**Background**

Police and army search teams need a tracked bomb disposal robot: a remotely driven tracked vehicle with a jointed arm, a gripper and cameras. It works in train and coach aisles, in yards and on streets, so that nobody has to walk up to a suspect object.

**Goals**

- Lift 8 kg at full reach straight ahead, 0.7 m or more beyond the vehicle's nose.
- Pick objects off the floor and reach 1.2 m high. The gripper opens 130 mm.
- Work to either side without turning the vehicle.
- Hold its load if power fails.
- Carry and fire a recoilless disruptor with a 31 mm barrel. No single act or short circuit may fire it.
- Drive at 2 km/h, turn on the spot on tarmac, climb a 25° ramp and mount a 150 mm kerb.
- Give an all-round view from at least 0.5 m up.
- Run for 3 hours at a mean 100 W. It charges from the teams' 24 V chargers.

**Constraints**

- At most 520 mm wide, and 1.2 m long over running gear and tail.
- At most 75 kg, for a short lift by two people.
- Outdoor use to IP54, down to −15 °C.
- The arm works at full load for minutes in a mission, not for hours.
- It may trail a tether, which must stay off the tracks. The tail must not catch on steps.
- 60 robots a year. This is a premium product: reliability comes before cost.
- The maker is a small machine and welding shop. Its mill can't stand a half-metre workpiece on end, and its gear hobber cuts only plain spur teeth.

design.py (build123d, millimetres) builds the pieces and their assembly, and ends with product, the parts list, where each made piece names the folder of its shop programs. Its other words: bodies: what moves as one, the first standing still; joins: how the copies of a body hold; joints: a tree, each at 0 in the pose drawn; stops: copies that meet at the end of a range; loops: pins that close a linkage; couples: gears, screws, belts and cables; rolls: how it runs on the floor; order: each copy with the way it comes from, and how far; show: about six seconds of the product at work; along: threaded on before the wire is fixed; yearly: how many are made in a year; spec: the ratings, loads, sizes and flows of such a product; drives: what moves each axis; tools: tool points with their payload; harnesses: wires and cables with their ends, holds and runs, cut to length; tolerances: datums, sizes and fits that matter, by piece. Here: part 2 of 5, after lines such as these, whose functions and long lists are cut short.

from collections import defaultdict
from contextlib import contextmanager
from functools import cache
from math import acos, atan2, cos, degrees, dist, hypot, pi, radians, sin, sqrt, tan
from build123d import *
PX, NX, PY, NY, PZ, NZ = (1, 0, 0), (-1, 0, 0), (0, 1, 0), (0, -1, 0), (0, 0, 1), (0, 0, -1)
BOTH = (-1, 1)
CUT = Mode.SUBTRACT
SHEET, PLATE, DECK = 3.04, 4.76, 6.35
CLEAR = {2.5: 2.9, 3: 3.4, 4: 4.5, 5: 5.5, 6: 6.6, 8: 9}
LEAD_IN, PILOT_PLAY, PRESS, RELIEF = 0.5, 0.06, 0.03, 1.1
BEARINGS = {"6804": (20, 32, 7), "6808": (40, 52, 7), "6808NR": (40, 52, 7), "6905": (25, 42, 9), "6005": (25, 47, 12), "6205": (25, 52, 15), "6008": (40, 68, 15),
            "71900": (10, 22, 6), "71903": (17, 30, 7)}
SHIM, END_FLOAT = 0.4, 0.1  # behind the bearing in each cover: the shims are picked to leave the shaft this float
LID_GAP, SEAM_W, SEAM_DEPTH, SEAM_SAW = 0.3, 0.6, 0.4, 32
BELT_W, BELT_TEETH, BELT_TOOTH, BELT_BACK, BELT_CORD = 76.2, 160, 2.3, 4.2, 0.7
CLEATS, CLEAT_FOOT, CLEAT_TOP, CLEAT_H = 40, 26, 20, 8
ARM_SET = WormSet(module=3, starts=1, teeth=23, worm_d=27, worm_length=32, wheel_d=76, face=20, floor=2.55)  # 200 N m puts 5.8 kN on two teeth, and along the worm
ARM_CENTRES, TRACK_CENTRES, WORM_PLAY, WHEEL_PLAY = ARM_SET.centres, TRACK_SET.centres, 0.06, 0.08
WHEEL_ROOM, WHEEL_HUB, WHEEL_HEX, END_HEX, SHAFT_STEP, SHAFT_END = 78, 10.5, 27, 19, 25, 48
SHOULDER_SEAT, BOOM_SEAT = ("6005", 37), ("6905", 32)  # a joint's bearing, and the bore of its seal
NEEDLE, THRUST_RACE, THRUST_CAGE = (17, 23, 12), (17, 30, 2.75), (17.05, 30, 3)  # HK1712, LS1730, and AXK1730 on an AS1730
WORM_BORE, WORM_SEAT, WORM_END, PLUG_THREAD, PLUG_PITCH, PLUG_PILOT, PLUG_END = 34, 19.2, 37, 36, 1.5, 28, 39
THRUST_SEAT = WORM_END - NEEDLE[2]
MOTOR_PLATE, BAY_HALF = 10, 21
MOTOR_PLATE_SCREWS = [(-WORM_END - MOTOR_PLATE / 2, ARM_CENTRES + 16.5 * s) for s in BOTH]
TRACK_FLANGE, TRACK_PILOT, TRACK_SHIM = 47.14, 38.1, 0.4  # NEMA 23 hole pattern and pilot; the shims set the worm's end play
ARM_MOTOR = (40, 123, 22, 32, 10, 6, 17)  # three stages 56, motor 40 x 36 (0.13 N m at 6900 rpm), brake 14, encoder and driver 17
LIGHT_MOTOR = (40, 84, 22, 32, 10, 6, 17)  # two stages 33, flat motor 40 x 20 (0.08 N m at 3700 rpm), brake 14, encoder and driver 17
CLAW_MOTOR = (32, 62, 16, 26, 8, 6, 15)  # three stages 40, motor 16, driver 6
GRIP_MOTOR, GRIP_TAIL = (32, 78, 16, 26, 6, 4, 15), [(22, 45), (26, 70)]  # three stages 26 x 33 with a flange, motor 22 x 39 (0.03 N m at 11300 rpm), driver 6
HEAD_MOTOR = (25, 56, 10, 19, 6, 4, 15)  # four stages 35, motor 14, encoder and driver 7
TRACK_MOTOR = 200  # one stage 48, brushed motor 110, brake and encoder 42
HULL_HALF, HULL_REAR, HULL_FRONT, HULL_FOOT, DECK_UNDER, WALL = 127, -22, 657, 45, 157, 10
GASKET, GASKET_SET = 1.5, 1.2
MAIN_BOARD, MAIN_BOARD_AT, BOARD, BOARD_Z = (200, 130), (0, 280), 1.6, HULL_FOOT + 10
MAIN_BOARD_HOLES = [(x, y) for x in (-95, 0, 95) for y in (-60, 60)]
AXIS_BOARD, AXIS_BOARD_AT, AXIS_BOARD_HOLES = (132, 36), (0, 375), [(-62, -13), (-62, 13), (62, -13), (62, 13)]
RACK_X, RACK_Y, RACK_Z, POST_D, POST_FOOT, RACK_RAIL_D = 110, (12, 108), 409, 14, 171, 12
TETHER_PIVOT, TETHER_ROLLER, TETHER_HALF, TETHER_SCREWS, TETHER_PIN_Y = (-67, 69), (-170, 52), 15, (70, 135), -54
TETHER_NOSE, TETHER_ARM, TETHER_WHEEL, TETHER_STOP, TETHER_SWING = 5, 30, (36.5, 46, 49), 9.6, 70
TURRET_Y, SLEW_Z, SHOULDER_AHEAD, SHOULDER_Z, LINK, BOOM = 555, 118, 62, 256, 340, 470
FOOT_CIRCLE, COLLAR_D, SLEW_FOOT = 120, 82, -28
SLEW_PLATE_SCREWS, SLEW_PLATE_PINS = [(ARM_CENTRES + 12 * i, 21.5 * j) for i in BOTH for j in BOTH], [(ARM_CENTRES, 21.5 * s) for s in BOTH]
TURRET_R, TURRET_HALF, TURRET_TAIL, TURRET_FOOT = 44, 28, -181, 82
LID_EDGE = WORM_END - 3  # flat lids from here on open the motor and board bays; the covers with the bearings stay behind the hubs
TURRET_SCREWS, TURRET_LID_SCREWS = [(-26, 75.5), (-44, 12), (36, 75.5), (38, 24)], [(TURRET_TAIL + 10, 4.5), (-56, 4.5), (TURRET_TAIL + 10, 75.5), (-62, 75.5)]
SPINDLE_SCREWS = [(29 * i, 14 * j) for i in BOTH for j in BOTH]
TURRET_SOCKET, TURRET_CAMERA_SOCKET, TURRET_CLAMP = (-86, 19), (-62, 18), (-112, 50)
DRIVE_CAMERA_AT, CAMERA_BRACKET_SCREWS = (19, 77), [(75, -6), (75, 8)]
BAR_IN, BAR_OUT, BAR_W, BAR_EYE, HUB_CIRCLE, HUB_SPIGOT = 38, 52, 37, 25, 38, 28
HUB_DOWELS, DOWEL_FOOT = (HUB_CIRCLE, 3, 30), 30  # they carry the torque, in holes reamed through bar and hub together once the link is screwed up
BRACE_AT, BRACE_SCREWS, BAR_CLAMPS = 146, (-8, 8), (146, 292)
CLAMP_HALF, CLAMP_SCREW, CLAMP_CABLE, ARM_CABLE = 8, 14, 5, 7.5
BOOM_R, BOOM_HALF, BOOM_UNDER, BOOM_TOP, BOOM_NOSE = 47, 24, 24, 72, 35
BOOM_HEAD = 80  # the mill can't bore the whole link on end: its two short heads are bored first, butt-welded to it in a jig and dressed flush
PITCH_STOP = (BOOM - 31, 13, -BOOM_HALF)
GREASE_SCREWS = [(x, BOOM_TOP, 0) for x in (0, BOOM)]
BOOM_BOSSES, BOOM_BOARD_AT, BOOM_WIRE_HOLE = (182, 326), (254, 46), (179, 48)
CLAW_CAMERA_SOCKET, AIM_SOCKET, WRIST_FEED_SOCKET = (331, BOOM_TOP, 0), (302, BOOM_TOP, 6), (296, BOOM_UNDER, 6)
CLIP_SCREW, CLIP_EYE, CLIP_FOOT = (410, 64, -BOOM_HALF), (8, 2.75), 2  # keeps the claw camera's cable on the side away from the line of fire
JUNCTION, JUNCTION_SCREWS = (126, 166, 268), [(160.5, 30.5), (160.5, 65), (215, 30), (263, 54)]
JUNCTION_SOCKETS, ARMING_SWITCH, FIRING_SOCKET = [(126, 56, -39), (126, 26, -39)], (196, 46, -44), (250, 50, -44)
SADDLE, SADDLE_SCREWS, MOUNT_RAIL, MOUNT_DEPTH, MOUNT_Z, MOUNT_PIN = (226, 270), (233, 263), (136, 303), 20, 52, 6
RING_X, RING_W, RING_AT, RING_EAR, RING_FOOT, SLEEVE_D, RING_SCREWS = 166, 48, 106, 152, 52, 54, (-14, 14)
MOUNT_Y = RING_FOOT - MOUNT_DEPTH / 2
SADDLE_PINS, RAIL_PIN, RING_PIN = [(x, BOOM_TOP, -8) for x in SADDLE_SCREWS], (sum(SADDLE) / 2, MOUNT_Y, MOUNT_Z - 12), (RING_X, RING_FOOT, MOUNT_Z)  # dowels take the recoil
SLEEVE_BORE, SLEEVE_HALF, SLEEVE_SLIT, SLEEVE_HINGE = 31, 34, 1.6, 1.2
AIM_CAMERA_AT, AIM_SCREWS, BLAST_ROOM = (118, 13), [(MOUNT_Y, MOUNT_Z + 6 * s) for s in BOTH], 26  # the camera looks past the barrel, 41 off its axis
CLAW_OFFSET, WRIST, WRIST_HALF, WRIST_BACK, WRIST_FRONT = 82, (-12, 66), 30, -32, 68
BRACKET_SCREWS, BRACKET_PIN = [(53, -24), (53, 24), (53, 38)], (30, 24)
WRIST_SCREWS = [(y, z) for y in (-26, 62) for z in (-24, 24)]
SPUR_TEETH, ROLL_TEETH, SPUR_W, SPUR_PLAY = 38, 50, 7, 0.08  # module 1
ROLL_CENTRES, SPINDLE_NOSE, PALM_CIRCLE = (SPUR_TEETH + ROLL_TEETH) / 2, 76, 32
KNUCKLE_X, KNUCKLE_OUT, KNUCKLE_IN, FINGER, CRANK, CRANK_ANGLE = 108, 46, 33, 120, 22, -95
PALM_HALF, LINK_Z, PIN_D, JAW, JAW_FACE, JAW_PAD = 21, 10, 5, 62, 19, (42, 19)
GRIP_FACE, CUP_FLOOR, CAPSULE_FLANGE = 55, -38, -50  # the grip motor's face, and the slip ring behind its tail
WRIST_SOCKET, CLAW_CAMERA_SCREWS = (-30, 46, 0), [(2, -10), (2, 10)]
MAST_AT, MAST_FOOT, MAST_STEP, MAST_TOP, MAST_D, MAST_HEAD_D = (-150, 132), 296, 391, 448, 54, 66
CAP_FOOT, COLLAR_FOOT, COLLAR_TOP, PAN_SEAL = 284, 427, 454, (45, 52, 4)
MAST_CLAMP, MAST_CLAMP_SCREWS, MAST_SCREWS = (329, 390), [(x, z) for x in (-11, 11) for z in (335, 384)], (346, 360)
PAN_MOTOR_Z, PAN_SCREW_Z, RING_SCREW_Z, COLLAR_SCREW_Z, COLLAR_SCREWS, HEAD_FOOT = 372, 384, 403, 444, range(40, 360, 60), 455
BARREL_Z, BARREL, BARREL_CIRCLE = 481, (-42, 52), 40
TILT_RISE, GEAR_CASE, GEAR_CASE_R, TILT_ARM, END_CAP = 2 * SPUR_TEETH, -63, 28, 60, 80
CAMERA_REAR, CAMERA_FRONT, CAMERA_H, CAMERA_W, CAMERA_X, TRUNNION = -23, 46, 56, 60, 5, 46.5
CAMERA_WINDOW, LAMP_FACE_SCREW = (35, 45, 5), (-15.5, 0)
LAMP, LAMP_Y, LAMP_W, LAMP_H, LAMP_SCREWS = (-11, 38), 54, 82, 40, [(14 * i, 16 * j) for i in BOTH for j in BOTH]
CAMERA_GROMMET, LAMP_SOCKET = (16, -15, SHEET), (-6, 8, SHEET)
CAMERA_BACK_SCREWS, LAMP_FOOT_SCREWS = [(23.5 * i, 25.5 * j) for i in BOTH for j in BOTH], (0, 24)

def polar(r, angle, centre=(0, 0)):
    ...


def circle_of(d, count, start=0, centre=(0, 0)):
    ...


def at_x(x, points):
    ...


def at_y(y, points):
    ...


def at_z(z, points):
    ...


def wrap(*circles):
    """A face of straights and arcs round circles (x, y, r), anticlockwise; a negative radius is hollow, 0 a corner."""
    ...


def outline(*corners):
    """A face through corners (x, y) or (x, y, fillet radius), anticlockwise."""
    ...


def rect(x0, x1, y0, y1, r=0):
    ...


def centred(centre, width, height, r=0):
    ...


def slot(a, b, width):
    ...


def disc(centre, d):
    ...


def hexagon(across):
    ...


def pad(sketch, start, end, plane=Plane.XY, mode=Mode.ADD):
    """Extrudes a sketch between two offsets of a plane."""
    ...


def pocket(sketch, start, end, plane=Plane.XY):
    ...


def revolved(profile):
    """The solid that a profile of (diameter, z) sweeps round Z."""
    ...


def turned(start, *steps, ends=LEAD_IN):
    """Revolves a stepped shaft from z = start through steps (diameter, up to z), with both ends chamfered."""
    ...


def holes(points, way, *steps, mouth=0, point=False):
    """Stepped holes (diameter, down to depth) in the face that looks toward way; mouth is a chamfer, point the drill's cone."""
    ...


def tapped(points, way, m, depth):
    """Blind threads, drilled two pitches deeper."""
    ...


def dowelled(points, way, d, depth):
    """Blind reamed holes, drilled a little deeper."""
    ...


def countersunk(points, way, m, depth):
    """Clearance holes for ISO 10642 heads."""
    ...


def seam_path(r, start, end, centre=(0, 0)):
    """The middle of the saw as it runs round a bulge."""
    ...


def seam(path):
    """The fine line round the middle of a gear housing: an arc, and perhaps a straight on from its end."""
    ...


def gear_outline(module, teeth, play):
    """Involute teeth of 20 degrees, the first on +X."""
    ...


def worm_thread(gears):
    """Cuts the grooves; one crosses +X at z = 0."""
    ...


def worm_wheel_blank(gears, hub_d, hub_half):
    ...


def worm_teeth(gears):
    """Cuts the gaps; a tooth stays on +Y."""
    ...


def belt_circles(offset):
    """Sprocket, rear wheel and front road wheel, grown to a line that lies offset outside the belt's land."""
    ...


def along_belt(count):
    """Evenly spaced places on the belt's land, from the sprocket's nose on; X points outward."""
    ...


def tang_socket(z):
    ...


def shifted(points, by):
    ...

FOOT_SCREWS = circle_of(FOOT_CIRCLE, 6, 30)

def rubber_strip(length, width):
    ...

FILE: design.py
def make_tether_arm():
    length = dist(TETHER_PIVOT, TETHER_ROLLER)
    with BuildPart() as arm:
        pad(wrap((0, 0, 13), (16, -19, -10), (length - 16, -19, -10), (length, 0, 13), (length - 16, 19, -10), (16, 19, -10)), 0, DECK)
        for x, d in ((0, CLEAR[8]), (TETHER_STOP, 3.98), (length, 11)):
            holes([(x, 0, DECK)], PZ, (d, DECK))
    return arm.part


def make_tether_axle():
    end = TETHER_WHEEL[1] + 0.2
    with BuildPart() as axle:
        turned(-end, (10.9, -TETHER_ARM), (13.8, TETHER_ARM), (10.9, end), ends=0.3)
        for s in BOTH:
            tapped([(0, 0, s * end)], (0, 0, s), 6, 12)
    return axle.part


def make_tether_roller():
    with BuildPart() as roller:
        turned(0.4 - TETHER_ARM, (26, TETHER_ARM - 0.4), ends=1)
        Hole(7)
    return roller.part


def make_tether_wheel():
    inner, seat, outer = TETHER_WHEEL
    with BuildPart() as roller:
        turned(inner, (36, outer), ends=1.5)
        holes([(0, 0, outer)], PZ, (19, outer - seat), (11, outer - inner))
    return roller.part


# ---------------------------------------------------------------- arm


def arm_worm_blank():
    neck, half = ARM_SET.neck_d, ARM_SET.half
    with BuildPart() as blank:
        turned(-WORM_END, (NEEDLE[0], -WORM_SEAT - RELIEF), (16.4, -WORM_SEAT), (neck, -half), (ARM_SET.tip_d, half), (neck, WORM_SEAT), (16.4, WORM_SEAT + RELIEF), (NEEDLE[0], WORM_END - 0.3))
        tang_socket(-WORM_END)
    return blank.part


def make_arm_worm():
    with BuildPart() as worm:
        add(arm_worm_blank())
        worm_thread(ARM_SET)
    return worm.part


def arm_wheel_blank():
    return worm_wheel_blank(ARM_SET, 35, WHEEL_HUB)


def make_arm_worm_wheel():
    with BuildPart() as gear:
        add(arm_wheel_blank())
        worm_teeth(ARM_SET)
        pocket(hexagon(WHEEL_HEX - PRESS), -WHEEL_HUB, WHEEL_HUB)
    return gear.part


def make_worm_plug():
    with BuildPart() as plug:
        turned(THRUST_SEAT, (WORM_BORE - 0.04, PLUG_PILOT + 3), (PLUG_THREAD, PLUG_END))
        holes([(0, 0, THRUST_SEAT)], NZ, NEEDLE[1:], mouth=LEAD_IN)
        holes(at_z(PLUG_END, circle_of(29, 2)), PZ, (3.2, 3))
    return plug.part


def motor_holes(motor, point, way, depth):
    """Pilot bore and four countersunk M3 for a gearmotor, from the face opposite to it."""
    face = Plane(origin=point, z_dir=way)
    holes([point], way, (motor[2], depth))
    countersunk([face.from_local_coords(p) for p in circle_of(motor[3], 4, 45)], way, 3, depth)


def make_motor_plate():
    back = -WORM_END - MOTOR_PLATE
    with BuildPart() as plate:
        pad(rect(back, -WORM_END, ARM_CENTRES - BAY_HALF + 0.1, ARM_CENTRES + BAY_HALF - 0.1, 4.9), -BAY_HALF, BAY_HALF)
        motor_holes(ARM_MOTOR, (-WORM_END, ARM_CENTRES, 0), PX, MOTOR_PLATE)
        for s in BOTH:
            tapped(at_z(s * BAY_HALF, MOTOR_PLATE_SCREWS), (0, 0, s), 4, 10.5)
    return plate.part


def make_slew_motor_plate():
    with BuildPart() as plate:
        pad(centred((ARM_CENTRES + 1, 0), 36, 54, 4), -WORM_END - MOTOR_PLATE, -WORM_END, Plane.YZ)
        motor_holes(LIGHT_MOTOR, (-WORM_END, ARM_CENTRES, 0), PX, MOTOR_PLATE)
        holes(at_x(-WORM_END, SLEW_PLATE_SCREWS), PX, (CLEAR[4], MOTOR_PLATE))
        holes(at_x(-WORM_END, SLEW_PLATE_PINS), PX, (PIN_D + 0.02, MOTOR_PLATE))
    return plate.part


def worm_bore(x, way):
    """The worm's room and its needle bearing's seat, from the end face that looks toward way x X, with the plug's M36 x 1.5."""
    steps = (PLUG_THREAD + 1, PLUG_END - 2), (PLUG_THREAD, PLUG_PILOT + 1), (PLUG_THREAD - PLUG_PITCH, PLUG_PILOT - 2), (WORM_BORE, -THRUST_SEAT), (NEEDLE[1], -WORM_END - 3)
    holes([(x + 50 * way, ARM_CENTRES, 0)], (way, 0, 0), *((d, 50 - end) for d, end in steps))


def wheel_room(x, half, size, seal):
    _, outside, width = BEARINGS[size]
    holes([(x, 0, BAY_HALF)], PZ, (WHEEL_ROOM, BAY_HALF + WHEEL_HUB), (outside, BAY_HALF + WHEEL_HUB + width), (seal, BAY_HALF + half), mouth=LEAD_IN)


def cover_spigot(x, depth, size, seal):
    """The cover's register in a wheel room, with a seat in which the bearing slides up to its shims, and the seal's bore to depth."""
    _, outside, width = BEARINGS[size]
    add(Pos(x, 0) * revolved([(0, 12), (70, 12), (70, 15), (WHEEL_ROOM - 1, 15), (WHEEL_ROOM - PILOT_PLAY, 15.47), (WHEEL_ROOM - PILOT_PLAY, BAY_HALF), (0, BAY_HALF)]))
    holes([(x, 0, 12)], NZ, (outside + 0.01, WHEEL_HUB + width + SHIM + END_FLOAT - 12), (seal, depth), mouth=LEAD_IN)


def make_slew_case():
    top = DECK_UNDER - SLEW_Z
    with BuildPart() as case:
        pad(outline((-44, -44, 43), (44, -44, 43), (44, 70, 3), (-WORM_END, 70, 1), (-WORM_END, 28, 8), (-44, 14, 12)), SLEW_FOOT, top)
        pad(wrap((0, 0, 68), (41, 67, 3), (1 - WORM_END, 69, 1)), top - 11, top)
        holes([(0, 0, top)], PZ, (COLLAR_D, 12), (WHEEL_ROOM, top + WHEEL_HUB), (44, top + 13), mouth=LEAD_IN)
        holes([(0, 0, SLEW_FOOT)], NZ, BEARINGS["6205"][1:], mouth=LEAD_IN)
        worm_bore(0, 1)
        holes(at_z(top, FOOT_SCREWS), PZ, (8, 14), (6.8, 17), point=True)
        tapped(at_x(-WORM_END, SLEW_PLATE_SCREWS), NX, 4, 8)
        dowelled(at_x(-WORM_END, SLEW_PLATE_PINS), NX, PIN_D - 0.02, 9)
    return case.part


def make_slew_collar():
    top = DECK_UNDER - SLEW_Z
    with BuildPart() as collar:
        turned(top - 12, (COLLAR_D - PILOT_PLAY, top + 8))
        holes([(0, 0, top + 8)], PZ, (68, 16), (61, 20), mouth=LEAD_IN)
    return collar.part


def make_slew_spindle():
    top = SHOULDER_Z - TURRET_FOOT - SLEW_Z
    with BuildPart() as spindle:
        turned(SLEW_FOOT + 0.2, (25, WHEEL_HUB), (38, top - 25), (40, top - 10), (44, top - 8), (84, top), (20 - PILOT_PLAY, top + 3))
        pad(hexagon(WHEEL_HEX), 0.2 - WHEEL_HUB, WHEEL_HUB)
        countersunk(at_z(top - 8, SPINDLE_SCREWS), NZ, 6, 8)
        tapped([(0, 0, SLEW_FOOT + 0.2)], NZ, 8, 20)
    return spindle.part


def make_slew_spacer():
    with BuildPart() as spacer:
        turned(-13, (30, -WHEEL_HUB), ends=0)
        Hole(12.55)
    return spacer.part


def turret_outline():
    """Y points down, toward the worm."""
    return wrap((0, 0, TURRET_R), (TURRET_R - 3, TURRET_FOOT - 3, 3), (TURRET_TAIL + 3, TURRET_FOOT - 3, 3), (TURRET_TAIL + 3, 3, 3), (-52, -8, -8))


TURRET_SEAM = [*seam_path(TURRET_R, -162, 0), (TURRET_R - SEAM_DEPTH + SEAM_SAW / 2, TURRET_FOOT + 1)]


def turret_housing_blank():
    with BuildPart() as housing:
        pad(turret_outline(), -TURRET_HALF, BAY_HALF)
        pocket(outline((TURRET_TAIL + 3, 9, 5), (-52, 9, 5), (-52, 27, 5), (-WORM_END, 27, 5), (-WORM_END, 69, 5), (-150, 69, 5), (-156, 71.5, 5), (TURRET_TAIL + 3, 71.5, 5)), -BAY_HALF, BAY_HALF)
        wheel_room(0, TURRET_HALF, *SHOULDER_SEAT)
        worm_bore(0, 1)
        tapped(at_z(BAY_HALF, TURRET_SCREWS + TURRET_LID_SCREWS), PZ, 3, 7)
        countersunk(at_z(-TURRET_HALF, MOTOR_PLATE_SCREWS), NZ, 4, 7)
        holes([(-SHOULDER_AHEAD, TURRET_FOOT, 0)], PY, (20, 4), mouth=LEAD_IN)
        tapped([(x - SHOULDER_AHEAD, TURRET_FOOT, z) for x, z in SPINDLE_SCREWS], PY, 6, 14)
        tapped(at_x(TURRET_R, CAMERA_BRACKET_SCREWS), PX, 4, 9)
        holes([(0, -TURRET_R, 8 * s) for s in BOTH], NY, (14, 1), (6, 7))
    return housing.part


def make_turret_housing():
    with BuildPart() as housing:
        add(turret_housing_blank())
        seam(TURRET_SEAM)
    return housing.part


def turret_bay(gap=0):
    """The part of the turret's side that the lid takes."""
    return outline((TURRET_TAIL - 9, -20), (gap - 49.5, -20), (gap - 49.5, 24 - gap, 5 - gap), (gap - LID_EDGE, 24 - gap, 5 + gap), (gap - LID_EDGE, TURRET_FOOT + 9), (TURRET_TAIL - 9, TURRET_FOOT + 9))


def make_turret_cover():
    with BuildPart() as cover:
        pad(turret_outline(), BAY_HALF, TURRET_HALF)
        pocket(turret_bay(LID_GAP), BAY_HALF, TURRET_HALF)
        cover_spigot(0, TURRET_HALF - 12, *SHOULDER_SEAT)
        countersunk(at_z(TURRET_HALF, TURRET_SCREWS), PZ, 3, 7)
    return cover.part


def make_turret_lid():
    with BuildPart() as lid:
        pad(turret_outline() & turret_bay(), BAY_HALF, TURRET_HALF)
        countersunk(at_z(TURRET_HALF, TURRET_LID_SCREWS), PZ, 3, 7)
        countersunk(at_z(TURRET_HALF, MOTOR_PLATE_SCREWS), PZ, 4, 7)
        holes(at_z(TURRET_HALF, circle_of(2 * CLAMP_SCREW, 2, 90, TURRET_CLAMP)), PZ, (4, 7))
        holes(at_z(TURRET_HALF, [TURRET_SOCKET]), PZ, (16, 7))
        holes(at_z(TURRET_HALF, [TURRET_CAMERA_SOCKET]), PZ, (8, 7))
    return lid.part


def make_camera_bracket():
    """X points down and Y to the left; the hollow lets the bracket pass the left track as the turret slews."""
    x, y = DRIVE_CAMERA_AT
    with BuildPart() as bracket:
        pad(outline((81, -13, 3), (81, y, 10), (x + 27, y, 6), (x + 15, y + 21, 6), (x - 21, y + 21, 6), (x - 21, y - 21, 6), (68, y - 21, 6), (68, -13, 3)), 0, DECK)
        holes([(x, y, DECK)], PZ, (20, DECK))
        holes(at_z(DECK, CAMERA_BRACKET_SCREWS), PZ, (CLEAR[4], DECK))
    return bracket.part


def make_joint_shaft():
    with BuildPart() as shaft:
        turned(-SHAFT_STEP, (25, SHAFT_STEP))
        pad(hexagon(WHEEL_HEX), -WHEEL_HUB, WHEEL_HUB)
        pad(hexagon(END_HEX), -SHAFT_END + 0.5, SHAFT_END - 0.5)
    return shaft.part


def make_wrist_shaft():
    with BuildPart() as shaft:
        turned(-SHAFT_STEP, (25, WHEEL_HUB + 9))
        pad(hexagon(WHEEL_HEX), -WHEEL_HUB, WHEEL_HUB)
        pad(hexagon(END_HEX), -43.5, 0)
        tapped([(0, 0, -43.5)], NZ, 8, 20)
    return shaft.part


def hub(flange, skirt=0):
    """A skirt over the shaft's step lengthens the neck for a seal."""
    with BuildPart() as boss:
        turned(SHAFT_STEP - skirt, (30, flange), (48, BAR_IN), (HUB_SPIGOT - PILOT_PLAY, SHAFT_END))
        pocket(hexagon(END_HEX - PRESS), SHAFT_STEP, SHAFT_END)
        if skirt:
            holes([(0, 0, SHAFT_STEP - skirt)], NZ, (25.5, skirt))
        holes(at_z(BAR_IN, circle_of(HUB_CIRCLE, 6)), PZ, (5, BAR_IN - flange))
        holes(at_z(BAR_IN, circle_of(*HUB_DOWELS)), PZ, (PIN_D - 0.02, BAR_IN - flange))
    return boss.part


def make_shoulder_hub():
    return hub(TURRET_HALF + 1, skirt=2)


def make_elbow_hub():
    return hub(BOOM_HALF + 2)


def link_bar(clamps=(), elbow_play=0):
    neck, waist = 22, BAR_W / 2 + 10
    with BuildPart() as bar:
        pad(wrap((0, 0, BAR_EYE), (neck, -waist, -10), (LINK - neck, -waist, -10), (LINK, 0, BAR_EYE), (LINK - neck, waist, -10), (neck, waist, -10)), BAR_IN, BAR_OUT)
        for x0, x1 in ((32, 73), (79, 120), (172, 224), (230, 282)):
            pocket(rect(x0, x1, 5 - BAR_W / 2, BAR_W / 2 - 5, 8.5), BAR_IN, BAR_OUT - 5)
        for x, play in ((0, 0), (LINK, elbow_play)):
            holes([(x, 0, BAR_IN)], NZ, (HUB_SPIGOT + play, SHAFT_END - BAR_IN + 0.5), mouth=LEAD_IN)
            holes(at_z(BAR_OUT, circle_of(HUB_CIRCLE, 6, 0, (x, 0))), PZ, (CLEAR[5], BAR_OUT - BAR_IN))
            holes(at_z(BAR_OUT, circle_of(*HUB_DOWELS, (x, 0))), PZ, (PIN_D - 0.02, BAR_OUT - BAR_IN))
        sunk = [(10, 5.5)] if BRACE_AT in clamps else []
        holes([(BRACE_AT + x, 0, BAR_OUT) for x in BRACE_SCREWS], PZ, *sunk, (CLEAR[5], BAR_OUT - BAR_IN))
        for x in clamps:
            holes([(x, s * CLAMP_SCREW, BAR_OUT) for s in BOTH], PZ, (4, BAR_OUT - BAR_IN))
    return bar.part


def make_left_link_bar():
    return link_bar(BAR_CLAMPS, elbow_play=0.3)  # it goes over both spigots at once, when the right bar has set their distance


def make_right_link_bar():
    return link_bar()


def make_link_brace():
    with BuildPart() as brace:
        pad(centred((0, 0), 30, 18, 6), -BAR_IN, BAR_IN)
        for s in BOTH:
            tapped([(x, 0, s * BAR_IN) for x in BRACE_SCREWS], (0, 0, s), 5, 13)
        holes([(0, 9, 11 * s) for s in BOTH], PY, (18, 18))
    return brace.part


def make_cable_clamp():
    with BuildPart() as clamp:
        pad(outline((-BAR_W / 2, 0), (BAR_W / 2, 0), (BAR_W / 2, CLAMP_HALF, 1), (-BAR_W / 2, CLAMP_HALF, 1)), -7, 7, Plane.YZ)
        holes([(7, s * CLAMP_CABLE, 0) for s in BOTH], PX, (ARM_CABLE, 14))
        holes([(0, s * CLAMP_SCREW, CLAMP_HALF) for s in BOTH], PZ, (CLEAR[4], CLAMP_HALF))
    return clamp.part


BOOM_COVER_SCREWS = {x: [polar(42.5, a, (x, 0)) for a in (190, 270, 350)] + [(x + 18 * s, BOOM_TOP - 4.5) for s in BOTH] for x in (0, BOOM)}
BOOM_LID_SCREWS = [(x, BOOM_UNDER + 4.5) for x in BOOM_BOSSES] + [(x, BOOM_TOP - 4.5) for x in (195, 285)]
ELBOW_SEAM, PITCH_SEAM = seam_path(BOOM_R, 168, 365), seam_path(BOOM_R, 175, 372, (BOOM, 0))


def boom_outline():
    throat = (52.8, BOOM_UNDER - 8, -8)
    return wrap((0, 0, BOOM_R), throat, (BOOM - throat[0], *throat[1:]), (BOOM, 0, BOOM_R), (BOOM + BOOM_NOSE - 4, BOOM_TOP - 4, 4), (4 - BOOM_NOSE, BOOM_TOP - 4, 4))


@cache
def boom_weldment():
    """The upper link with both its heads."""
    low, high = ARM_CENTRES - BAY_HALF, ARM_CENTRES + BAY_HALF
    bosses = [c for x in BOOM_BOSSES for c in ((x - 8.4, low + 5, 5), (x, BOOM_UNDER + 4.5, -4), (x + 8.4, low + 5, 5))]
    ends = [(BOOM - WORM_END - 5, low + 5, 5), (BOOM - WORM_END - 5, high - 5, 5)], [(WORM_END + 5, high - 5, 5), (WORM_END + 5, low + 5, 5)]
    roof = [(322, high - 5, 5), (311, high + 0.5, -5), (190, high + 0.5, -5), (179, high - 5, 5)]
    with BuildPart() as link:
        pad(boom_outline(), -BOOM_HALF, BAY_HALF)
        pocket(wrap(*bosses, *ends[0], *roof, *ends[1]), 4 - BAY_HALF, BAY_HALF)
        for x0, x1, y0, y1 in ((WORM_END, 178, low, high), (166, 188, 39, 57), (196, 312, low, high - 4.5), (178, 320, 39, 53), (331, BOOM - WORM_END, low, high)):
            pocket(rect(x0, x1, y0, y1, 5), -BAY_HALF, 4 - BAY_HALF)
        for x, way in ((0, -1), (BOOM, 1)):
            wheel_room(x, BOOM_HALF, *BOOM_SEAT)
            worm_bore(x, way)
            countersunk([(x + way * u, v, -BOOM_HALF) for u, v in MOTOR_PLATE_SCREWS], NZ, 4, 3)
            tapped(at_z(BAY_HALF, BOOM_COVER_SCREWS[x]), PZ, 3, 6.5)
        tapped(at_z(BAY_HALF, BOOM_LID_SCREWS), PZ, 3, 6.5)
        holes(at_z(-BOOM_HALF, shifted(AXIS_BOARD_HOLES, BOOM_BOARD_AT)), NZ, (3, 7))
        holes([*at_z(-BOOM_HALF, JUNCTION_SCREWS), CLIP_SCREW], NZ, (3, 3))
        holes(at_z(-BOOM_HALF, [BOOM_WIRE_HOLE]), NZ, (16, 7))
        holes([PITCH_STOP], NZ, (7.98, BOOM_HALF - WHEEL_HUB))
        holes([CLAW_CAMERA_SOCKET], PY, (12, 3))
        holes([AIM_SOCKET], PY, (8, 7.5))
        holes([(x, BOOM_TOP, 8) for x in SADDLE_SCREWS], PY, (6, 7.5))
        holes(SADDLE_PINS, PY, (MOUNT_PIN - 0.02, 7.5))
        holes(GREASE_SCREWS, PY, (4, 9))
        holes([WRIST_FEED_SOCKET], NY, (12, 3))
    return link.part


def boom_piece(x0, x1, *seams):
    with BuildPart() as piece:
        add(boom_weldment())
        pad(rect(x0, x1, -2 * BOOM_R, 2 * BOOM_TOP), -2 * BOOM_HALF, 2 * BOOM_HALF, mode=Mode.INTERSECT)
        for path in seams:
            seam(path)
    return piece.part


def make_elbow_housing():
    return boom_piece(-BOOM_HEAD, BOOM_HEAD, ELBOW_SEAM)


def make_upper_link():
    return boom_piece(BOOM_HEAD, BOOM - BOOM_HEAD)


def make_pitch_housing():
    return boom_piece(BOOM - BOOM_HEAD, BOOM + BOOM_HEAD, PITCH_SEAM)


def bearing_cover(x, depth):
    with BuildPart() as cover:
        pad(boom_outline() & centred((x, 0), 2 * BOOM_R + 4, 3 * BOOM_TOP), BAY_HALF, BOOM_HALF)
        pocket(rect(LID_EDGE - LID_GAP, BOOM - LID_EDGE + LID_GAP, BOOM_UNDER - LID_GAP, 2 * BOOM_TOP, 5 + LID_GAP), BAY_HALF, BOOM_HALF)
        cover_spigot(x, depth, *BOOM_SEAT)
        countersunk(at_z(BOOM_HALF, BOOM_COVER_SCREWS[x]), PZ, 3, 3)
    return cover.part


def make_elbow_cover():
    return bearing_cover(0, BOOM_HALF - 12)


def make_pitch_cover():
    return bearing_cover(BOOM, 8.5)

def make_upper_link_cover():
    top = BAY_HALF + SHEET
    with BuildPart() as cover:
        pad(outline((LID_EDGE, BOOM_UNDER, 5), (BOOM - LID_EDGE, BOOM_UNDER, 5), (BOOM - LID_EDGE, BOOM_TOP), (LID_EDGE, BOOM_TOP)), BAY_HALF, top)
        countersunk(at_z(top, BOOM_LID_SCREWS), PZ, 3, SHEET)
        countersunk([(x + way * u, v, top) for x, way in ((0, -1), (BOOM, 1)) for u, v in MOTOR_PLATE_SCREWS], PZ, 4, SHEET)
    return cover.part


def make_junction_box():
    x0, x1, x2 = JUNCTION
    with BuildPart() as box:
        pad(rect(x0, x1, 10, BOOM_TOP, 3), -54, -BOOM_HALF)
        pad(outline((x0, 10, 3), (x1, 10, 3), (x1, BOOM_UNDER, 5), (x2, BOOM_UNDER, 3), (x2, 62, 3), (x1, 62, 5), (x1, BOOM_TOP, 3), (x0, BOOM_TOP, 3)), -44, -BOOM_HALF)
        pocket(rect(x0 + 6, x1 - 11, 13, 69, 5), -51, -BOOM_HALF)
        pocket(rect(x0 + 10, x2 - 10, 35, 58, 5), -40, -BOOM_HALF)
        holes(JUNCTION_SOCKETS, NX, (20, 9))
        holes([ARMING_SWITCH, FIRING_SOCKET], NZ, (12, 4))
        holes(at_z(-54, JUNCTION_SCREWS), NZ, (6, 13), (CLEAR[3], 30))
    return box.part


def make_disruptor_saddle():
    side, low, high = MOUNT_Z - 12, RING_FOOT - MOUNT_DEPTH - 6, RING_FOOT + 6
    with BuildPart() as saddle:
        pad(outline((BOOM_TOP, -BOOM_HALF), (BOOM_TOP + 10, -BOOM_HALF, 2), (BOOM_TOP + 10, side, 4), (high, side + 8), (low, side + 8), (low, 30), (BOOM_TOP, 30, 5)), *SADDLE, Plane.YZ)
        pocket(centred(RAIL_PIN, 60, MOUNT_DEPTH + PILOT_PLAY), side, side + 8)  # the groove keeps the rail from tipping
        holes([(x, BOOM_TOP + 10, 8) for x in SADDLE_SCREWS], PY, (CLEAR[6], 10))
        holes(SADDLE_PINS, NY, (MOUNT_PIN + 0.02, 6), point=True)
        holes([(x, MOUNT_Y, side) for x in SADDLE_SCREWS], PZ, (5, 10))
        holes([RAIL_PIN], PZ, (MOUNT_PIN - 0.02, 10))
    return saddle.part


def make_disruptor_rail():
    (x0, x1), foot = MOUNT_RAIL, RING_FOOT - MOUNT_DEPTH
    with BuildPart() as rail:
        pad(outline((x0, foot, 3), (x1, foot), (x1, RING_FOOT), (x0, RING_FOOT, 3)), MOUNT_Z - 12, MOUNT_Z + 12)
        holes([(x, MOUNT_Y, MOUNT_Z + 12) for x in SADDLE_SCREWS], PZ, (10, 3), (CLEAR[5], 24))
        holes([(RING_X + x, foot, MOUNT_Z) for x in RING_SCREWS], NY, (CLEAR[6], MOUNT_DEPTH))
        dowelled([RAIL_PIN], NZ, MOUNT_PIN + 0.02, 6.5)
        dowelled([RING_PIN], PY, MOUNT_PIN - 0.02, 6)
        tapped(at_x(x1, AIM_SCREWS), PX, 4, 11)
    return rail.part


def make_aim_bracket():
    """X points up and Y to the right; the stem bends round the line of fire."""
    low, high = RING_FOOT - MOUNT_DEPTH + 3, RING_FOOT - 3
    with BuildPart() as bracket:
        pad(wrap((low, MOUNT_Z - 9, 3), (92, 9, -9), (*AIM_CAMERA_AT, 14), (RING_AT, MOUNT_Z, -BLAST_ROOM), (high, MOUNT_Z + 9, 3), (low, MOUNT_Z + 9, 3)), 0, DECK)
        holes(at_z(DECK, [AIM_CAMERA_AT]), PZ, (20, DECK))
        holes(at_z(DECK, AIM_SCREWS), PZ, (CLEAR[4], DECK))
    return bracket.part


def make_disruptor_clamp():
    """X across, Y up from the sleeve's axis."""
    foot, ear = RING_FOOT - RING_AT, RING_EAR - RING_AT
    side = [(15, foot + 2, 2), (38, foot + 8, -20), (0, 0, 38), (36, 38, -12), (20, ear + 3, 4)]
    with BuildPart() as ring:
        pad(wrap(*side, *((-x, y, r) for x, y, r in side[::-1])), -RING_W / 2, RING_W / 2)
        pocket(disc((0, 0), SLEEVE_D), -RING_W / 2, RING_W / 2)
        pocket(rect(-13, 13, 0, ear + 15), -RING_W / 2, RING_W / 2)
        pocket(slot((0, 0), (0, -27), 18), -RING_W / 2, RING_W / 2)
        pocket(rect(-28, 24, -14, 14, 9), -40, 40, Plane.YZ)
        holes([(24, ear, 0)], PX, (CLEAR[6], 24), (6, 48))
        tapped([(0, foot, z) for z in RING_SCREWS], NY, 6, 12)
        holes([(0, foot, 0)], NY, (MOUNT_PIN + 0.02, 7), point=True)
    return ring.part


def disruptor_sleeve_blank():
    with BuildPart() as blank:
        turned(-SLEEVE_HALF, (SLEEVE_D - 0.04, SLEEVE_HALF), ends=1.5)
        Hole(SLEEVE_BORE / 2)
    return blank.part


def make_disruptor_sleeve():
    """Sawn through one wall and nearly through the other, so that the clamp shuts it on the barrel of a recoilless disruptor."""
    with BuildPart() as sleeve:
        add(disruptor_sleeve_blank())
        for x0, x1 in ((-SLEEVE_D, 0), (SLEEVE_BORE / 2 + SLEEVE_HINGE, SLEEVE_D)):
            pocket(rect(x0, x1, -SLEEVE_SLIT / 2, SLEEVE_SLIT / 2), -SLEEVE_HALF, SLEEVE_HALF)
    return sleeve.part


# ---------------------------------------------------------------- wrist and gripper


def make_wrist_bracket():
    inner = CLAW_OFFSET - SHAFT_STEP
    with BuildPart() as bracket:
        pad(wrap((0, 0, 24), (58, -24, 8), (58, 38, 8)), WRIST_HALF, inner)
        holes([(0, 0, WRIST_HALF)], NZ, (32, 8))
        pocket(hexagon(END_HEX - PRESS), WRIST_HALF, inner)
        pocket(outline((24, -40), (70, -40), (70, 50), (24, 50)), WRIST_HALF + 14, inner)
        holes(at_z(WRIST_HALF + 14, BRACKET_SCREWS), PZ, (CLEAR[5], 14))
        holes(at_z(WRIST_HALF + 14, [BRACKET_PIN]), PZ, (PIN_D + 0.02, 14))
    return bracket.part


def wrist_section():
    return rect(WRIST_BACK, WRIST_FRONT, -WRIST_HALF, WRIST_HALF, 4)


def make_wrist_housing():
    x0, x1 = WRIST
    with BuildPart() as housing:
        pad(wrist_section(), x0, x1, Plane.YZ)
        pocket(wrap((0, 0, 27), (26, -18, -4), (ROLL_CENTRES, 0, 21), (26, 18, -4)), x1 - 9, x1, Plane.YZ)
        holes([(x1 - 9, 0, 0)], PX, (52, 7), (47, x1 - 9 - x0))
        holes([(x0, 0, 0)], NX, (52, 8), mouth=LEAD_IN)
        holes([(x0, ROLL_CENTRES, 0)], NX, (33, 50 - x0))
        motor_holes(CLAW_MOTOR, (x1 - 9, ROLL_CENTRES, 0), PX, 7)
        tapped(at_x(x1, WRIST_SCREWS), PX, 3, 6)
        tapped(at_x(x0, WRIST_SCREWS), NX, 3, 8)
        tapped(at_z(WRIST_HALF, BRACKET_SCREWS), PZ, 5, 8)
        dowelled(at_z(WRIST_HALF, [BRACKET_PIN]), PZ, PIN_D - 0.02, 9)
        tapped(at_y(WRIST_FRONT, CLAW_CAMERA_SCREWS), PY, 3, 6)
    return housing.part


def make_wrist_plate():
    with BuildPart() as plate:
        pad(wrist_section(), WRIST[1], WRIST[1] + 7, Plane.YZ)
        holes([(WRIST[1] + 7, 0, 0)], PX, (47, 4), (42, 7), mouth=LEAD_IN)
        countersunk(at_x(WRIST[1] + 7, WRIST_SCREWS), PX, 3, 7)
    return plate.part


def make_wrist_cap():
    x0, step = WRIST[0], WRIST_SOCKET[0]
    with BuildPart() as cap:
        pad(outline((x0, -20), (x0, 58), (step, 58, 3), (step, 26, 3), (-68, 22, 5), (-64, -20, 5)), -20, 20)
        fillet(cap.edges().filter_by(Plane.XY).filter_by(lambda e: e.center().X < x0 - 1), 2)
        pad(disc((0, 0), 54), x0 - 9, x0, Plane.YZ)
        pad(wrist_section(), x0 - 4, x0, Plane.YZ)
        pocket(outline((x0, -17), (x0, 55), (step + 5, 55), (step + 5, 22), (-65, 19), (-61, -17)), -17, 17)
        for s in BOTH:
            pad(rect(-64, CAPSULE_FLANGE + 6, -7.5, 7.5), 13 * s, 17 * s)
            pocket(rect(CAPSULE_FLANGE - 0.1, CAPSULE_FLANGE + 6, -4.65, 4.65), 13 * s, 17 * s)  # keys the slip ring's flange
        holes([(x0, 0, 0)], PX, (49, 7))
        holes([(x0, ROLL_CENTRES, 0)], PX, (34, 1))
        holes([WRIST_SOCKET], NX, (12.4, 5))
        holes(at_x(x0 - 4, WRIST_SCREWS), NX, (CLEAR[3], 4))
    return cap.part


def roll_spindle_blank():
    with BuildPart() as blank:
        turned(-16, (40, -12.85), (37.5, -11), (40, 57 - RELIEF), (39.4, 57), (44, 58), (ROLL_TEETH + 2, 58 + SPUR_W), (39.4, 58 + SPUR_W + RELIEF), (40, SPINDLE_NOSE))
        holes([(0, 0, -16)], NZ, (33, 71), (GRIP_MOTOR[2], 74), (11, 90), mouth=LEAD_IN)
        holes([(0, 0, SPINDLE_NOSE)], PZ, (18.2, 7.1))
        holes(at_z(SPINDLE_NOSE, circle_of(GRIP_MOTOR[3], 4)), PZ, (6, 14), (CLEAR[3], 21))
        tapped(at_z(SPINDLE_NOSE, circle_of(PALM_CIRCLE, 4, 45)), PZ, 4, 12)
    return blank.part


def make_roll_spindle():
    with BuildPart() as spindle:
        add(roll_spindle_blank())
        pocket(disc((0, 0), 60) - gear_outline(1, ROLL_TEETH, SPUR_PLAY), 58, 58 + SPUR_W)
    return spindle.part


def gear_bore(motor, bonded=False):
    """Two flats for a gearmotor's shaft: tight, or with room for retaining compound."""
    d, flats = motor[4:6]
    return (disc((0, 0), d + 0.1 * bonded) & centred((0, 0), flats + (0.1 if bonded else -PRESS), 10)).face()


def make_spur_gear():
    with BuildPart() as gear:
        pad(gear_outline(1, SPUR_TEETH, SPUR_PLAY), 0, SPUR_W)
        pocket(gear_bore(HEAD_MOTOR), 0, SPUR_W)
    return gear.part


def make_roll_pinion():
    with BuildPart() as gear:
        pad(gear_outline(1, SPUR_TEETH, SPUR_PLAY), 0, SPUR_W)
        pocket(gear_bore(CLAW_MOTOR, bonded=True), 0, SPUR_W)
    return gear.part


def make_slip_ring_cup():
    with BuildPart() as cup:
        turned(CUP_FLOOR - 4, (30, -18), (38, -16), (33 + 2 * PRESS, -12))
        holes([(0, 0, -12)], PZ, (27, -12 - CUP_FLOOR), (8.1, -8 - CUP_FLOOR))
    return cup.part


def make_grip_screw():
    with BuildPart() as screw:
        turned(63.2, (9.95, 70.45), (17, 74.45), (9.95, 84), (6.4, 88), (8, 124))
        pocket(centred((0, 0), 4.1, 12), 60, 70.2)
    return screw.part


def make_grip_nut():
    with BuildPart() as nut:
        pad(centred((0, 0), 18, 32, 2), 0.1 - LINK_Z, LINK_Z - 0.1)
        for s in BOTH:
            pocket(slot((0, 10.5 * s), (0, 20 * s), PIN_D + 0.06), -LINK_Z, LINK_Z)
        holes([(9, 0, 0)], PX, (8, 18))
    return nut.part


def make_palm():
    back, gap = SPINDLE_NOSE - 2, LINK_Z + PLATE + 0.1
    side = [(back + 3, -20, 3), (KNUCKLE_X, -KNUCKLE_OUT, 7), (KNUCKLE_X + 1, 1 - KNUCKLE_IN, 6), (102, -12, -8)]
    with BuildPart() as palm:
        pad(wrap(*side, *((x, -y, r) for x, y, r in side[::-1])), -PALM_HALF, PALM_HALF)
        pocket(rect(-60, 60, -gap, gap), KNUCKLE_X - 7, 120, Plane.YZ)
        pocket(rect(-38, 38, -gap, gap, 5), SPINDLE_NOSE + 10, 120, Plane.YZ)
        holes([(KNUCKLE_X, s * y, PALM_HALF) for s in BOTH for y in (KNUCKLE_IN, KNUCKLE_OUT)], PZ, (PIN_D + 0.03, 2 * PALM_HALF))
        holes([(back, 0, 0)], NX, (40 + PILOT_PLAY, 2), (18.2, 6), (10.2, 12))
        holes(at_x(SPINDLE_NOSE, circle_of(PALM_CIRCLE, 4, 45)), NX, (CLEAR[4], 10))
    return palm.part


def make_finger_link():
    with BuildPart() as link:
        pad(slot((0, 0), (FINGER, 0), 10), -PLATE / 2, PLATE / 2)
        holes(at_z(PLATE / 2, [(0, 0), (FINGER, 0)]), PZ, (PIN_D - 0.02, PLATE))
    return link.part


def make_finger_crank():
    tip = polar(CRANK, CRANK_ANGLE)
    with BuildPart() as link:
        pad(wrap((0, 0, 5), (*tip, 5), (16, -16, -10), (FINGER, 0, 5)), -PLATE / 2, PLATE / 2)
        holes(at_z(PLATE / 2, [(0, 0), (FINGER, 0), tip]), PZ, (PIN_D - 0.02, PLATE))
    return link.part


def make_jaw():
    """The origin is the outer pin. The whole inner face lies behind the pad, so that only rubber meets the load."""
    inner = KNUCKLE_IN - KNUCKLE_OUT
    with BuildPart() as jaw:
        pad(outline((-6, GASKET - JAW_FACE, 4), (JAW, GASKET - JAW_FACE, 1), (JAW, 6 - JAW_FACE, 3), (22, 9 - JAW_FACE, 12), (6, 6, 5), (-6, 6, 5)), 0.1 - LINK_Z, LINK_Z - 0.1)
        holes(at_z(LINK_Z, [(0, 0), (0, inner)]), PZ, (PIN_D + 0.03, 2 * LINK_Z))
    return jaw.part


def make_jaw_pad():
    return rubber_strip(*JAW_PAD)


# ---------------------------------------------------------------- mast and camera head

MAST_POST = (-RACK_X - MAST_AT[0], RACK_Y[1] - MAST_AT[1])
MAST_CAP_SCREWS, HEAD_SCREWS, HEAD_WIRE_HOLE = circle_of(46.5, 3, 90), circle_of(27, 2, 90), (13, 0)


def make_mast_bracket():
    x, y = MAST_POST
    with BuildPart() as bracket:
        pad(outline((x - 16, y + 0.5, 1), (x + 16, y + 0.5, 1), (x + 16, 12, 3), (x - 16, 12)), *MAST_CLAMP)
        pocket(disc((0, 0), MAST_D), *MAST_CLAMP)
        pocket(disc(MAST_POST, POST_D), *MAST_CLAMP)
        tapped([(x + u, y + 0.5, z) for u, z in MAST_CLAMP_SCREWS], NY, 4, 10)
        holes([(x + 16, 0, z) for z in MAST_SCREWS], PX, (10, 15.5), (CLEAR[5], 32))
    return bracket.part


def make_mast_clamp():
    x, y = MAST_POST
    with BuildPart() as clamp:
        pad(rect(x - 16, x + 16, y - 12, y - 0.5), *MAST_CLAMP)
        pocket(disc(MAST_POST, POST_D), *MAST_CLAMP)
        holes([(x + u, y - 12, z) for u, z in MAST_CLAMP_SCREWS], NY, (7.5, 4.5), (CLEAR[4], 12))
    return clamp.part


def make_mast_tube():
    with BuildPart() as tube:
        turned(MAST_FOOT, (MAST_D, MAST_STEP), (MAST_HEAD_D, MAST_TOP))
        holes([(0, 0, MAST_FOOT)], NZ, (40, PAN_MOTOR_Z - MAST_FOOT))
        holes([(0, 0, MAST_TOP)], PZ, (52, 14), (48, 30), (38 + PILOT_PLAY, 54), (36, MAST_TOP - PAN_MOTOR_Z - 6), mouth=LEAD_IN)
        holes([(0, 0, PAN_MOTOR_Z)], NZ, (HEAD_MOTOR[2], 6))
        holes(at_z(PAN_MOTOR_Z, circle_of(HEAD_MOTOR[3], 4, 45)), NZ, (CLEAR[3], 6))
        holes([(-15.2, 0, PAN_MOTOR_Z)], NZ, (5.4, 6))
        tapped(at_z(MAST_FOOT, MAST_CAP_SCREWS), NZ, 3, 9)
        holes([(MAST_D / 2, 0, z) for z in MAST_SCREWS], PX, (5, 8))
        holes([(MAST_HEAD_D / 2, 0, RING_SCREW_Z)], PX, (5, 15))
        holes([(MAST_D / 2, 0, PAN_SCREW_Z)], PX, (4.5, 10))  # for the key of the spindle's set screw, under the bracket
        for a in COLLAR_SCREWS:
            holes([(*polar(MAST_HEAD_D / 2, a), COLLAR_SCREW_Z)], (*polar(1, a), 0), (3, 10))
    return tube.part


def make_mast_cap():
    with BuildPart() as cap:
        turned(CAP_FOOT, (MAST_D + 1, MAST_FOOT), (40 - 0.2, MAST_FOOT + 3), ends=0.3)
        holes([(0, 0, MAST_FOOT + 3)], PZ, (36, MAST_FOOT - CAP_FOOT), (12, MAST_FOOT + 3 - CAP_FOOT))
        holes([(15, 0, CAP_FOOT)], NZ, (1, 3))  # lets condensation out
        countersunk(at_z(CAP_FOOT, MAST_CAP_SCREWS), NZ, 3, MAST_FOOT - CAP_FOOT)
    return cap.part


def make_pan_collar():
    with BuildPart() as collar:
        turned(COLLAR_FOOT, (78, COLLAR_TOP), ends=1)
        holes([(0, 0, COLLAR_FOOT)], NZ, (MAST_HEAD_D + 0.1, MAST_TOP - COLLAR_FOOT), (47, COLLAR_TOP - COLLAR_FOOT), mouth=LEAD_IN)
        holes([(0, 0, COLLAR_TOP)], PZ, PAN_SEAL[1:], mouth=0.3)  # the seal lies flush, so that no rain stands on it
        for a in COLLAR_SCREWS:
            holes([(*polar(39, a), COLLAR_SCREW_Z)], (*polar(1, a), 0), (CLEAR[3], 7))
    return collar.part


def make_pan_spindle():
    with BuildPart() as spindle:
        turned(PAN_MOTOR_Z + 8.2, (12 - PILOT_PLAY, MAST_TOP - 19), (40, MAST_TOP - 15.85), (37.5, MAST_TOP - 14), (40, MAST_TOP), (PAN_SEAL[0], HEAD_FOOT), (14 - PILOT_PLAY, HEAD_FOOT + 3))
        pocket(slot((0, -2.1), (0, 2.1), HEAD_MOTOR[5] + 0.04), PAN_MOTOR_Z, PAN_MOTOR_Z + 16)
        holes([(6, 0, PAN_SCREW_Z)], PX, (3, 6))
        holes(at_z(HEAD_FOOT, HEAD_SCREWS), PZ, (CLEAR[4], 26))
        holes(at_z(HEAD_FOOT, [HEAD_WIRE_HOLE]), PZ, (8.5, 26))
    return spindle.part


# The head's pieces are drawn in side view, from the barrel's axis.


def make_tilt_barrel():
    foot = HEAD_FOOT - BARREL_Z
    with BuildPart() as barrel:
        turned(BARREL[0], (50, BARREL[1]), ends=0)
        pad(outline((-22, foot, 2), (22, foot, 2), (25, 0), (-25, 0)), -20, 22)
        Hole(16.5)
        for z, way in zip(BARREL, (NZ, PZ)):
            tapped(at_z(z, circle_of(BARREL_CIRCLE, 4, 45)), way, 3, 8)
        holes([(0, foot, 0)], NY, (14, 4), mouth=LEAD_IN)
        tapped([(y, foot, x) for x, y in HEAD_SCREWS], NY, 4, 10.2)
        holes([(0, foot, HEAD_WIRE_HOLE[0])], NY, (8.5, 10))
    return barrel.part


def gear_case_outline(inset=0):
    return slot((0, 0), (0, TILT_RISE), 2 * (GEAR_CASE_R - inset))


def make_tilt_gear_case():
    floor = BARREL[0] - 7
    with BuildPart() as case:
        pad(gear_case_outline(), GEAR_CASE + 0.2, BARREL[0])
        pocket(gear_case_outline(3), GEAR_CASE, floor)
        pad(disc((0, SPUR_TEETH), 24), floor - 0.9, floor)
        pad(disc((0, SPUR_TEETH), 20 - 0.1), GEAR_CASE + 5.8, floor)
        motor_holes(HEAD_MOTOR, (0, 0, floor), NZ, 7)
        countersunk(at_z(floor, circle_of(BARREL_CIRCLE, 4, 45)), NZ, 3, 7)
        holes([(0, TILT_RISE, floor)], NZ, (12, 7), mouth=LEAD_IN)
        tapped(at_z(GEAR_CASE + 5.8, circle_of(12, 2, 0, (0, SPUR_TEETH))), NZ, 3, 8)
    return case.part


def make_tilt_gear_cover():
    with BuildPart() as cover:
        pad(gear_case_outline(), GEAR_CASE - 4, GEAR_CASE)
        chamfer(cover.faces().sort_by(Axis.Z)[0].edges(), 1.5)
        pad(gear_case_outline(3.1), GEAR_CASE, GEAR_CASE + 2)
        for y, d in ((0, 12), (SPUR_TEETH, 24), (TILT_RISE, 12)):
            pad(disc((0, y), d), GEAR_CASE, GEAR_CASE + 5.8)  # keeps the gears and the tilt shaft in
        countersunk(at_z(GEAR_CASE - 4, circle_of(12, 2, 0, (0, SPUR_TEETH))), NZ, 3, 10)
    return cover.part


def make_idler_gear():
    with BuildPart() as gear:
        pad(gear_outline(1, SPUR_TEETH, SPUR_PLAY), 0, SPUR_W)
        Hole(10)
    return gear.part


def make_tilt_shaft():
    with BuildPart() as shaft:
        turned(BARREL[0] - 15, (6 + PRESS, BARREL[0] - 8), (9.96, BARREL[0] + 8), ends=0.3)
        for s in BOTH:
            pocket(centred((4 * s, 0), 4, 12), BARREL[0] - 15, BARREL[0] - 8)
            pocket(centred((5 * s, 0), 4, 12), BARREL[0] + 0.5, BARREL[0] + 8)
    return shaft.part


def make_tilt_arm():
    with BuildPart() as arm:
        pad(wrap((0, 0, 25), (0, TILT_RISE, 22)), BARREL[1], TILT_ARM)
        holes([(0, 0, TILT_ARM)], PZ, (28, 8))
        holes([(0, TILT_RISE, TILT_ARM)], PZ, (12, 8), mouth=LEAD_IN)
        holes(at_z(TILT_ARM, circle_of(BARREL_CIRCLE, 4, 45)), PZ, (CLEAR[3], 8))
    return arm.part


def make_barrel_cap():
    with BuildPart() as cap:
        turned(TILT_ARM, (50, END_CAP), ends=1)
        holes([(0, 0, TILT_ARM)], NZ, (32, 17))
        holes(at_z(END_CAP, circle_of(BARREL_CIRCLE, 4, 45)), PZ, (6, 4), (CLEAR[3], 20))
        holes([(0, 25, TILT_ARM + 11)], PY, (13, 1.5), (8, 11))
    return cap.part


def window_outline(play=0):
    height, width, r = CAMERA_WINDOW
    return centred((0, 0), height + 2 * play, width + 2 * play, r + play)


def make_camera_case():
    """From the tilt axis; X is the line of sight."""
    top = CAMERA_H / 2
    with BuildPart() as case:
        pad(outline((CAMERA_REAR, -top), (CAMERA_FRONT, -top, 9), (CAMERA_FRONT, top, 4), (CAMERA_REAR, top)), -CAMERA_W / 2, CAMERA_W / 2)
        pad(disc((0, 0), 40), -TRUNNION, TRUNNION)
        pocket(rect(-24, 24, -26, 26, 10), CAMERA_REAR, CAMERA_FRONT - 6, Plane.YZ)
        pocket(window_outline(0.5), CAMERA_FRONT - 3, CAMERA_FRONT, Plane.YZ)
        holes([(CAMERA_FRONT, 0, 0)], PX, (28, 6))
        pocket(slot((0, -4), (0, 4), 6.05), -TRUNNION, 8 - TRUNNION)
        tapped([(0, 0, TRUNNION)], PZ, 8, 13)
        countersunk([(x, -top, 0) for x in LAMP_FOOT_SCREWS], NY, 3, 4)
        holes([(x, top, 0) for x in LAMP_FOOT_SCREWS], PY, (CLEAR[3], 4))
        tapped(at_x(CAMERA_REAR, CAMERA_BACK_SCREWS), NX, 3, 7)
    return case.part


def make_camera_back():
    with BuildPart() as back:
        with BuildSketch():
            RectangleRounded(CAMERA_H, CAMERA_W, 2)
        extrude(amount=SHEET)
        holes(at_z(SHEET, CAMERA_BACK_SCREWS), PZ, (CLEAR[3], SHEET))
        holes([CAMERA_GROMMET], PZ, (8.2, SHEET))
        holes([LAMP_SOCKET], PZ, (8, SHEET))
    return back.part


def lamp_outline(inset=0):
    return slot((0, (LAMP_H - LAMP_W) / 2), (0, (LAMP_W - LAMP_H) / 2), LAMP_H - 2 * inset)


def make_lamp_case():
    """Z is the line of sight, X points up."""
    foot = CAMERA_H / 2 - LAMP_Y
    with BuildPart() as case:
        pad(lamp_outline(), *LAMP)
        pad(outline((foot, -12), (-LAMP_H / 2, -12, 5), (-LAMP_H / 2, -20), (0, -20), (0, 20), (-LAMP_H / 2, 20), (-LAMP_H / 2, 12, 5), (foot, 12)), *LAMP)
        pocket(lamp_outline(7), LAMP[0], LAMP[1] - 4)
        holes([(0, 15 * s, LAMP[1]) for s in BOTH], PZ, (24.2, 4), mouth=1.5)
        tapped([(*LAMP_FACE_SCREW, LAMP[1])], PZ, 3, 7)
        tapped([(y, x, LAMP[0]) for x, y in LAMP_SCREWS], NZ, 3, 7)
        tapped([(foot, 0, z) for z in LAMP_FOOT_SCREWS], NX, 3, 7)
    return case.part


def make_lamp_back():
    with BuildPart() as back:
        pad(lamp_outline(), 0, SHEET)
        holes([(0, 0, SHEET)], PZ, (8.2, SHEET))
        holes([(y, x, SHEET) for x, y in LAMP_SCREWS], PZ, (CLEAR[3], SHEET))
    return back.part


# ---------------------------------------------------------------- boards


def board(size, mounts):
    with BuildPart() as blank:
        with BuildSketch():
            Rectangle(*size)
            with Locations(mounts):
                Circle(1.6, mode=CUT)
        extrude(amount=BOARD)
    return blank.part


def make_main_board():
    return board(MAIN_BOARD, MAIN_BOARD_HOLES)


def make_axis_board():
    return board(AXIS_BOARD, AXIS_BOARD_HOLES)


# ---------------------------------------------------------------- bought parts

SCREW_KINDS = {"Cap screw": "ISO4762", "Button screw": "ISO7380", "Countersunk screw": "ISO10642", "Hex bolt": "ISO4017", "Set screw": "ISO4026"}
# Round connectors (M8 and M12 to IEC 61076-2; the one M9 x 0.5 is the firing outlet, whose lead fits no other socket): panel thread, coupling nut, height of the cable's axis, length of the elbow, diameter at the cable
PLUGS = {8: (8, 10, 19, 22, 7), 9: (12, 15, 28, 34, 9), 12: (12, 15, 28, 34, 9), 17: (16, 21, 34, 50, 11), 23: (20, 27, 48, 84, 14)}
STRAIGHT_PLUGS, COUPLING_PITCH = {8: 40, 9: 40, 23: 80}, {8: 1, 9: 0.5, 12: 1, 17: 1, 23: 1}
SMA_THREAD, SMA_PITCH = 6.35, 0.706  # 1/4-36 UNS
SHIMS = {"6804": (27, 31.8), "6905": (36, 41.8), "6005": (39, 46.8)}
SEALING_WASHERS = {5: (5.7, 10, 1), 6: (6.7, 11, 1), 8: (8.7, 14, 1)}
FUSE_TABS = {"charge": -18, "control": -6, "load": 6, "battery": 18}


def make_screw(kind, m, length):
    key = m / 2 if kind == "Set screw" else {3: 2, 4: 2.5, 5: 3, 6: 4, 8: 5}[m]
    with BuildPart() as screw:
        shank = [(0, -length), (0.8 * m, -length), (m, 0.1 * m - length)]
        cap, button = {3: 5.5, 4: 7, 5: 8.5, 6: 10, 8: 13}[m], {3: 5.7, 4: 7.6, 5: 9.5, 6: 10.5, 8: 14}[m]
        head = {"Cap screw": [(m, 0), (cap, 0), (cap, 0.9 * m), (cap - 0.2 * m, m)], "Countersunk screw": [(m, -0.62 * m), (2.24 * m, 0)],
                "Button screw": [(m, 0), (button, 0), (button, 0.08 * m), (0.9 * button, 0.22 * m), (0.45 * button, 0.55 * m)]}.get(kind, [(m, 0)])
        add(revolved([*shank, *head, (0, head[-1][1])]))
        if kind == "Hex bolt":
            pad(hexagon(cap), 0, round(0.665 * m, 1))
        else:
            pocket(hexagon(key), head[-1][1] - 0.35 * m, head[-1][1])
    return screw.part


def make_ring(bore, outside, width):
    with BuildPart() as ring:
        with BuildSketch():
            Circle(outside / 2)
            Circle(bore / 2, mode=CUT)
        extrude(amount=width)
    return ring.part


def make_circlip():
    with BuildPart() as clip:
        pad(disc((0, 0), 45.5), 0, 1.75)
        pocket(disc((0, 0), 37.5), 0, 1.75)
        pocket(rect(0, 30, -2, 2), 0, 1.75)
    return clip.part


def make_pin(d, length):
    with BuildPart() as pin:
        turned(0, (d, length))
    return pin.part


def make_inner_ring(size):
    bore, outside, width = BEARINGS[size]
    return make_ring(bore, bore + 0.32 * (outside - bore), width)


def make_outer_ring(size):
    bore, outside, width = BEARINGS[size]
    race, land = (bore + f * (outside - bore) for f in (0.32, 0.75))
    with BuildPart() as ring:
        add(revolved([(race + 0.06, 0.3), (land, 0.3), (land, 0), (outside, 0), (outside, width), (land, width), (land, width - 0.3), (race + 0.06, width - 0.3)]))
        if size.endswith("NR"):
            add(Pos(0, 0, PLATE) * make_ring(land, outside + 2.8, 0.85))
    return ring.part


def make_gearmotor(motor, *tail):
    """The tail's steps are (diameter, up to this far from the rear)."""
    with BuildPart() as case:
        turned(-motor[1], *((d, to - motor[1]) for d, to in tail or [(motor[0] - 2, motor[1] / 2)]), (motor[0], 0), (motor[2] - PILOT_PLAY, 2))
        holes([(0, 0, 2)], PZ, (motor[4] + 0.06, 14))
        holes(at_z(0, circle_of(motor[3], 4, 45)), PZ, (3, 8))
    return case.part


def make_motor_shaft(motor):
    d, flats, length = motor[4:]
    with BuildPart() as shaft:
        turned(-11.9, (d, length), ends=0.3)
        for s in BOTH:
            pocket(centred((s * (flats + d) / 2, 0), d, d), length - 7, length)
    return shaft.part


def make_track_motor():
    with BuildPart() as case:
        turned(-TRACK_MOTOR, (50, -158), (54, -48), (52, 0), (TRACK_PILOT - PILOT_PLAY, 2 - TRACK_SHIM))
        pad(centred((0, 0), 57, 57, 4), -6, 0)
        holes([(0, 0, 2)], PZ, (24, 1), (ARM_MOTOR[4] + 0.06, 22))
        holes(at_z(0, circle_of(TRACK_FLANGE * 2 ** 0.5, 4, 45)), PZ, (CLEAR[4], 6))
    return case.part


def make_track_belt():
    tooth = outline((0.5, -3.2), (0.5, 3.2), (-BELT_TOOTH, 2.2), (-BELT_TOOTH, -2.2))
    seat = rect(1, BELT_BACK, -CLEAT_FOOT / 2, CLEAT_FOOT / 2)
    with BuildPart() as belt:
        with BuildSketch():
            add(wrap(*belt_circles(BELT_BACK - 0.2)))
            add(wrap(*belt_circles(0)), mode=CUT)
            add([spot * tooth for spot in along_belt(BELT_TEETH)])
            add([spot * seat for spot in along_belt(CLEATS)])
        extrude(amount=BELT_W)
    return belt.part


def make_socket(size):
    thread, nut = PLUGS[size][:2]
    with BuildPart() as socket:
        turned(-8, (thread, 0), (size, 11))
        pad(hexagon(nut - 1), 0, 3)
    return socket.part
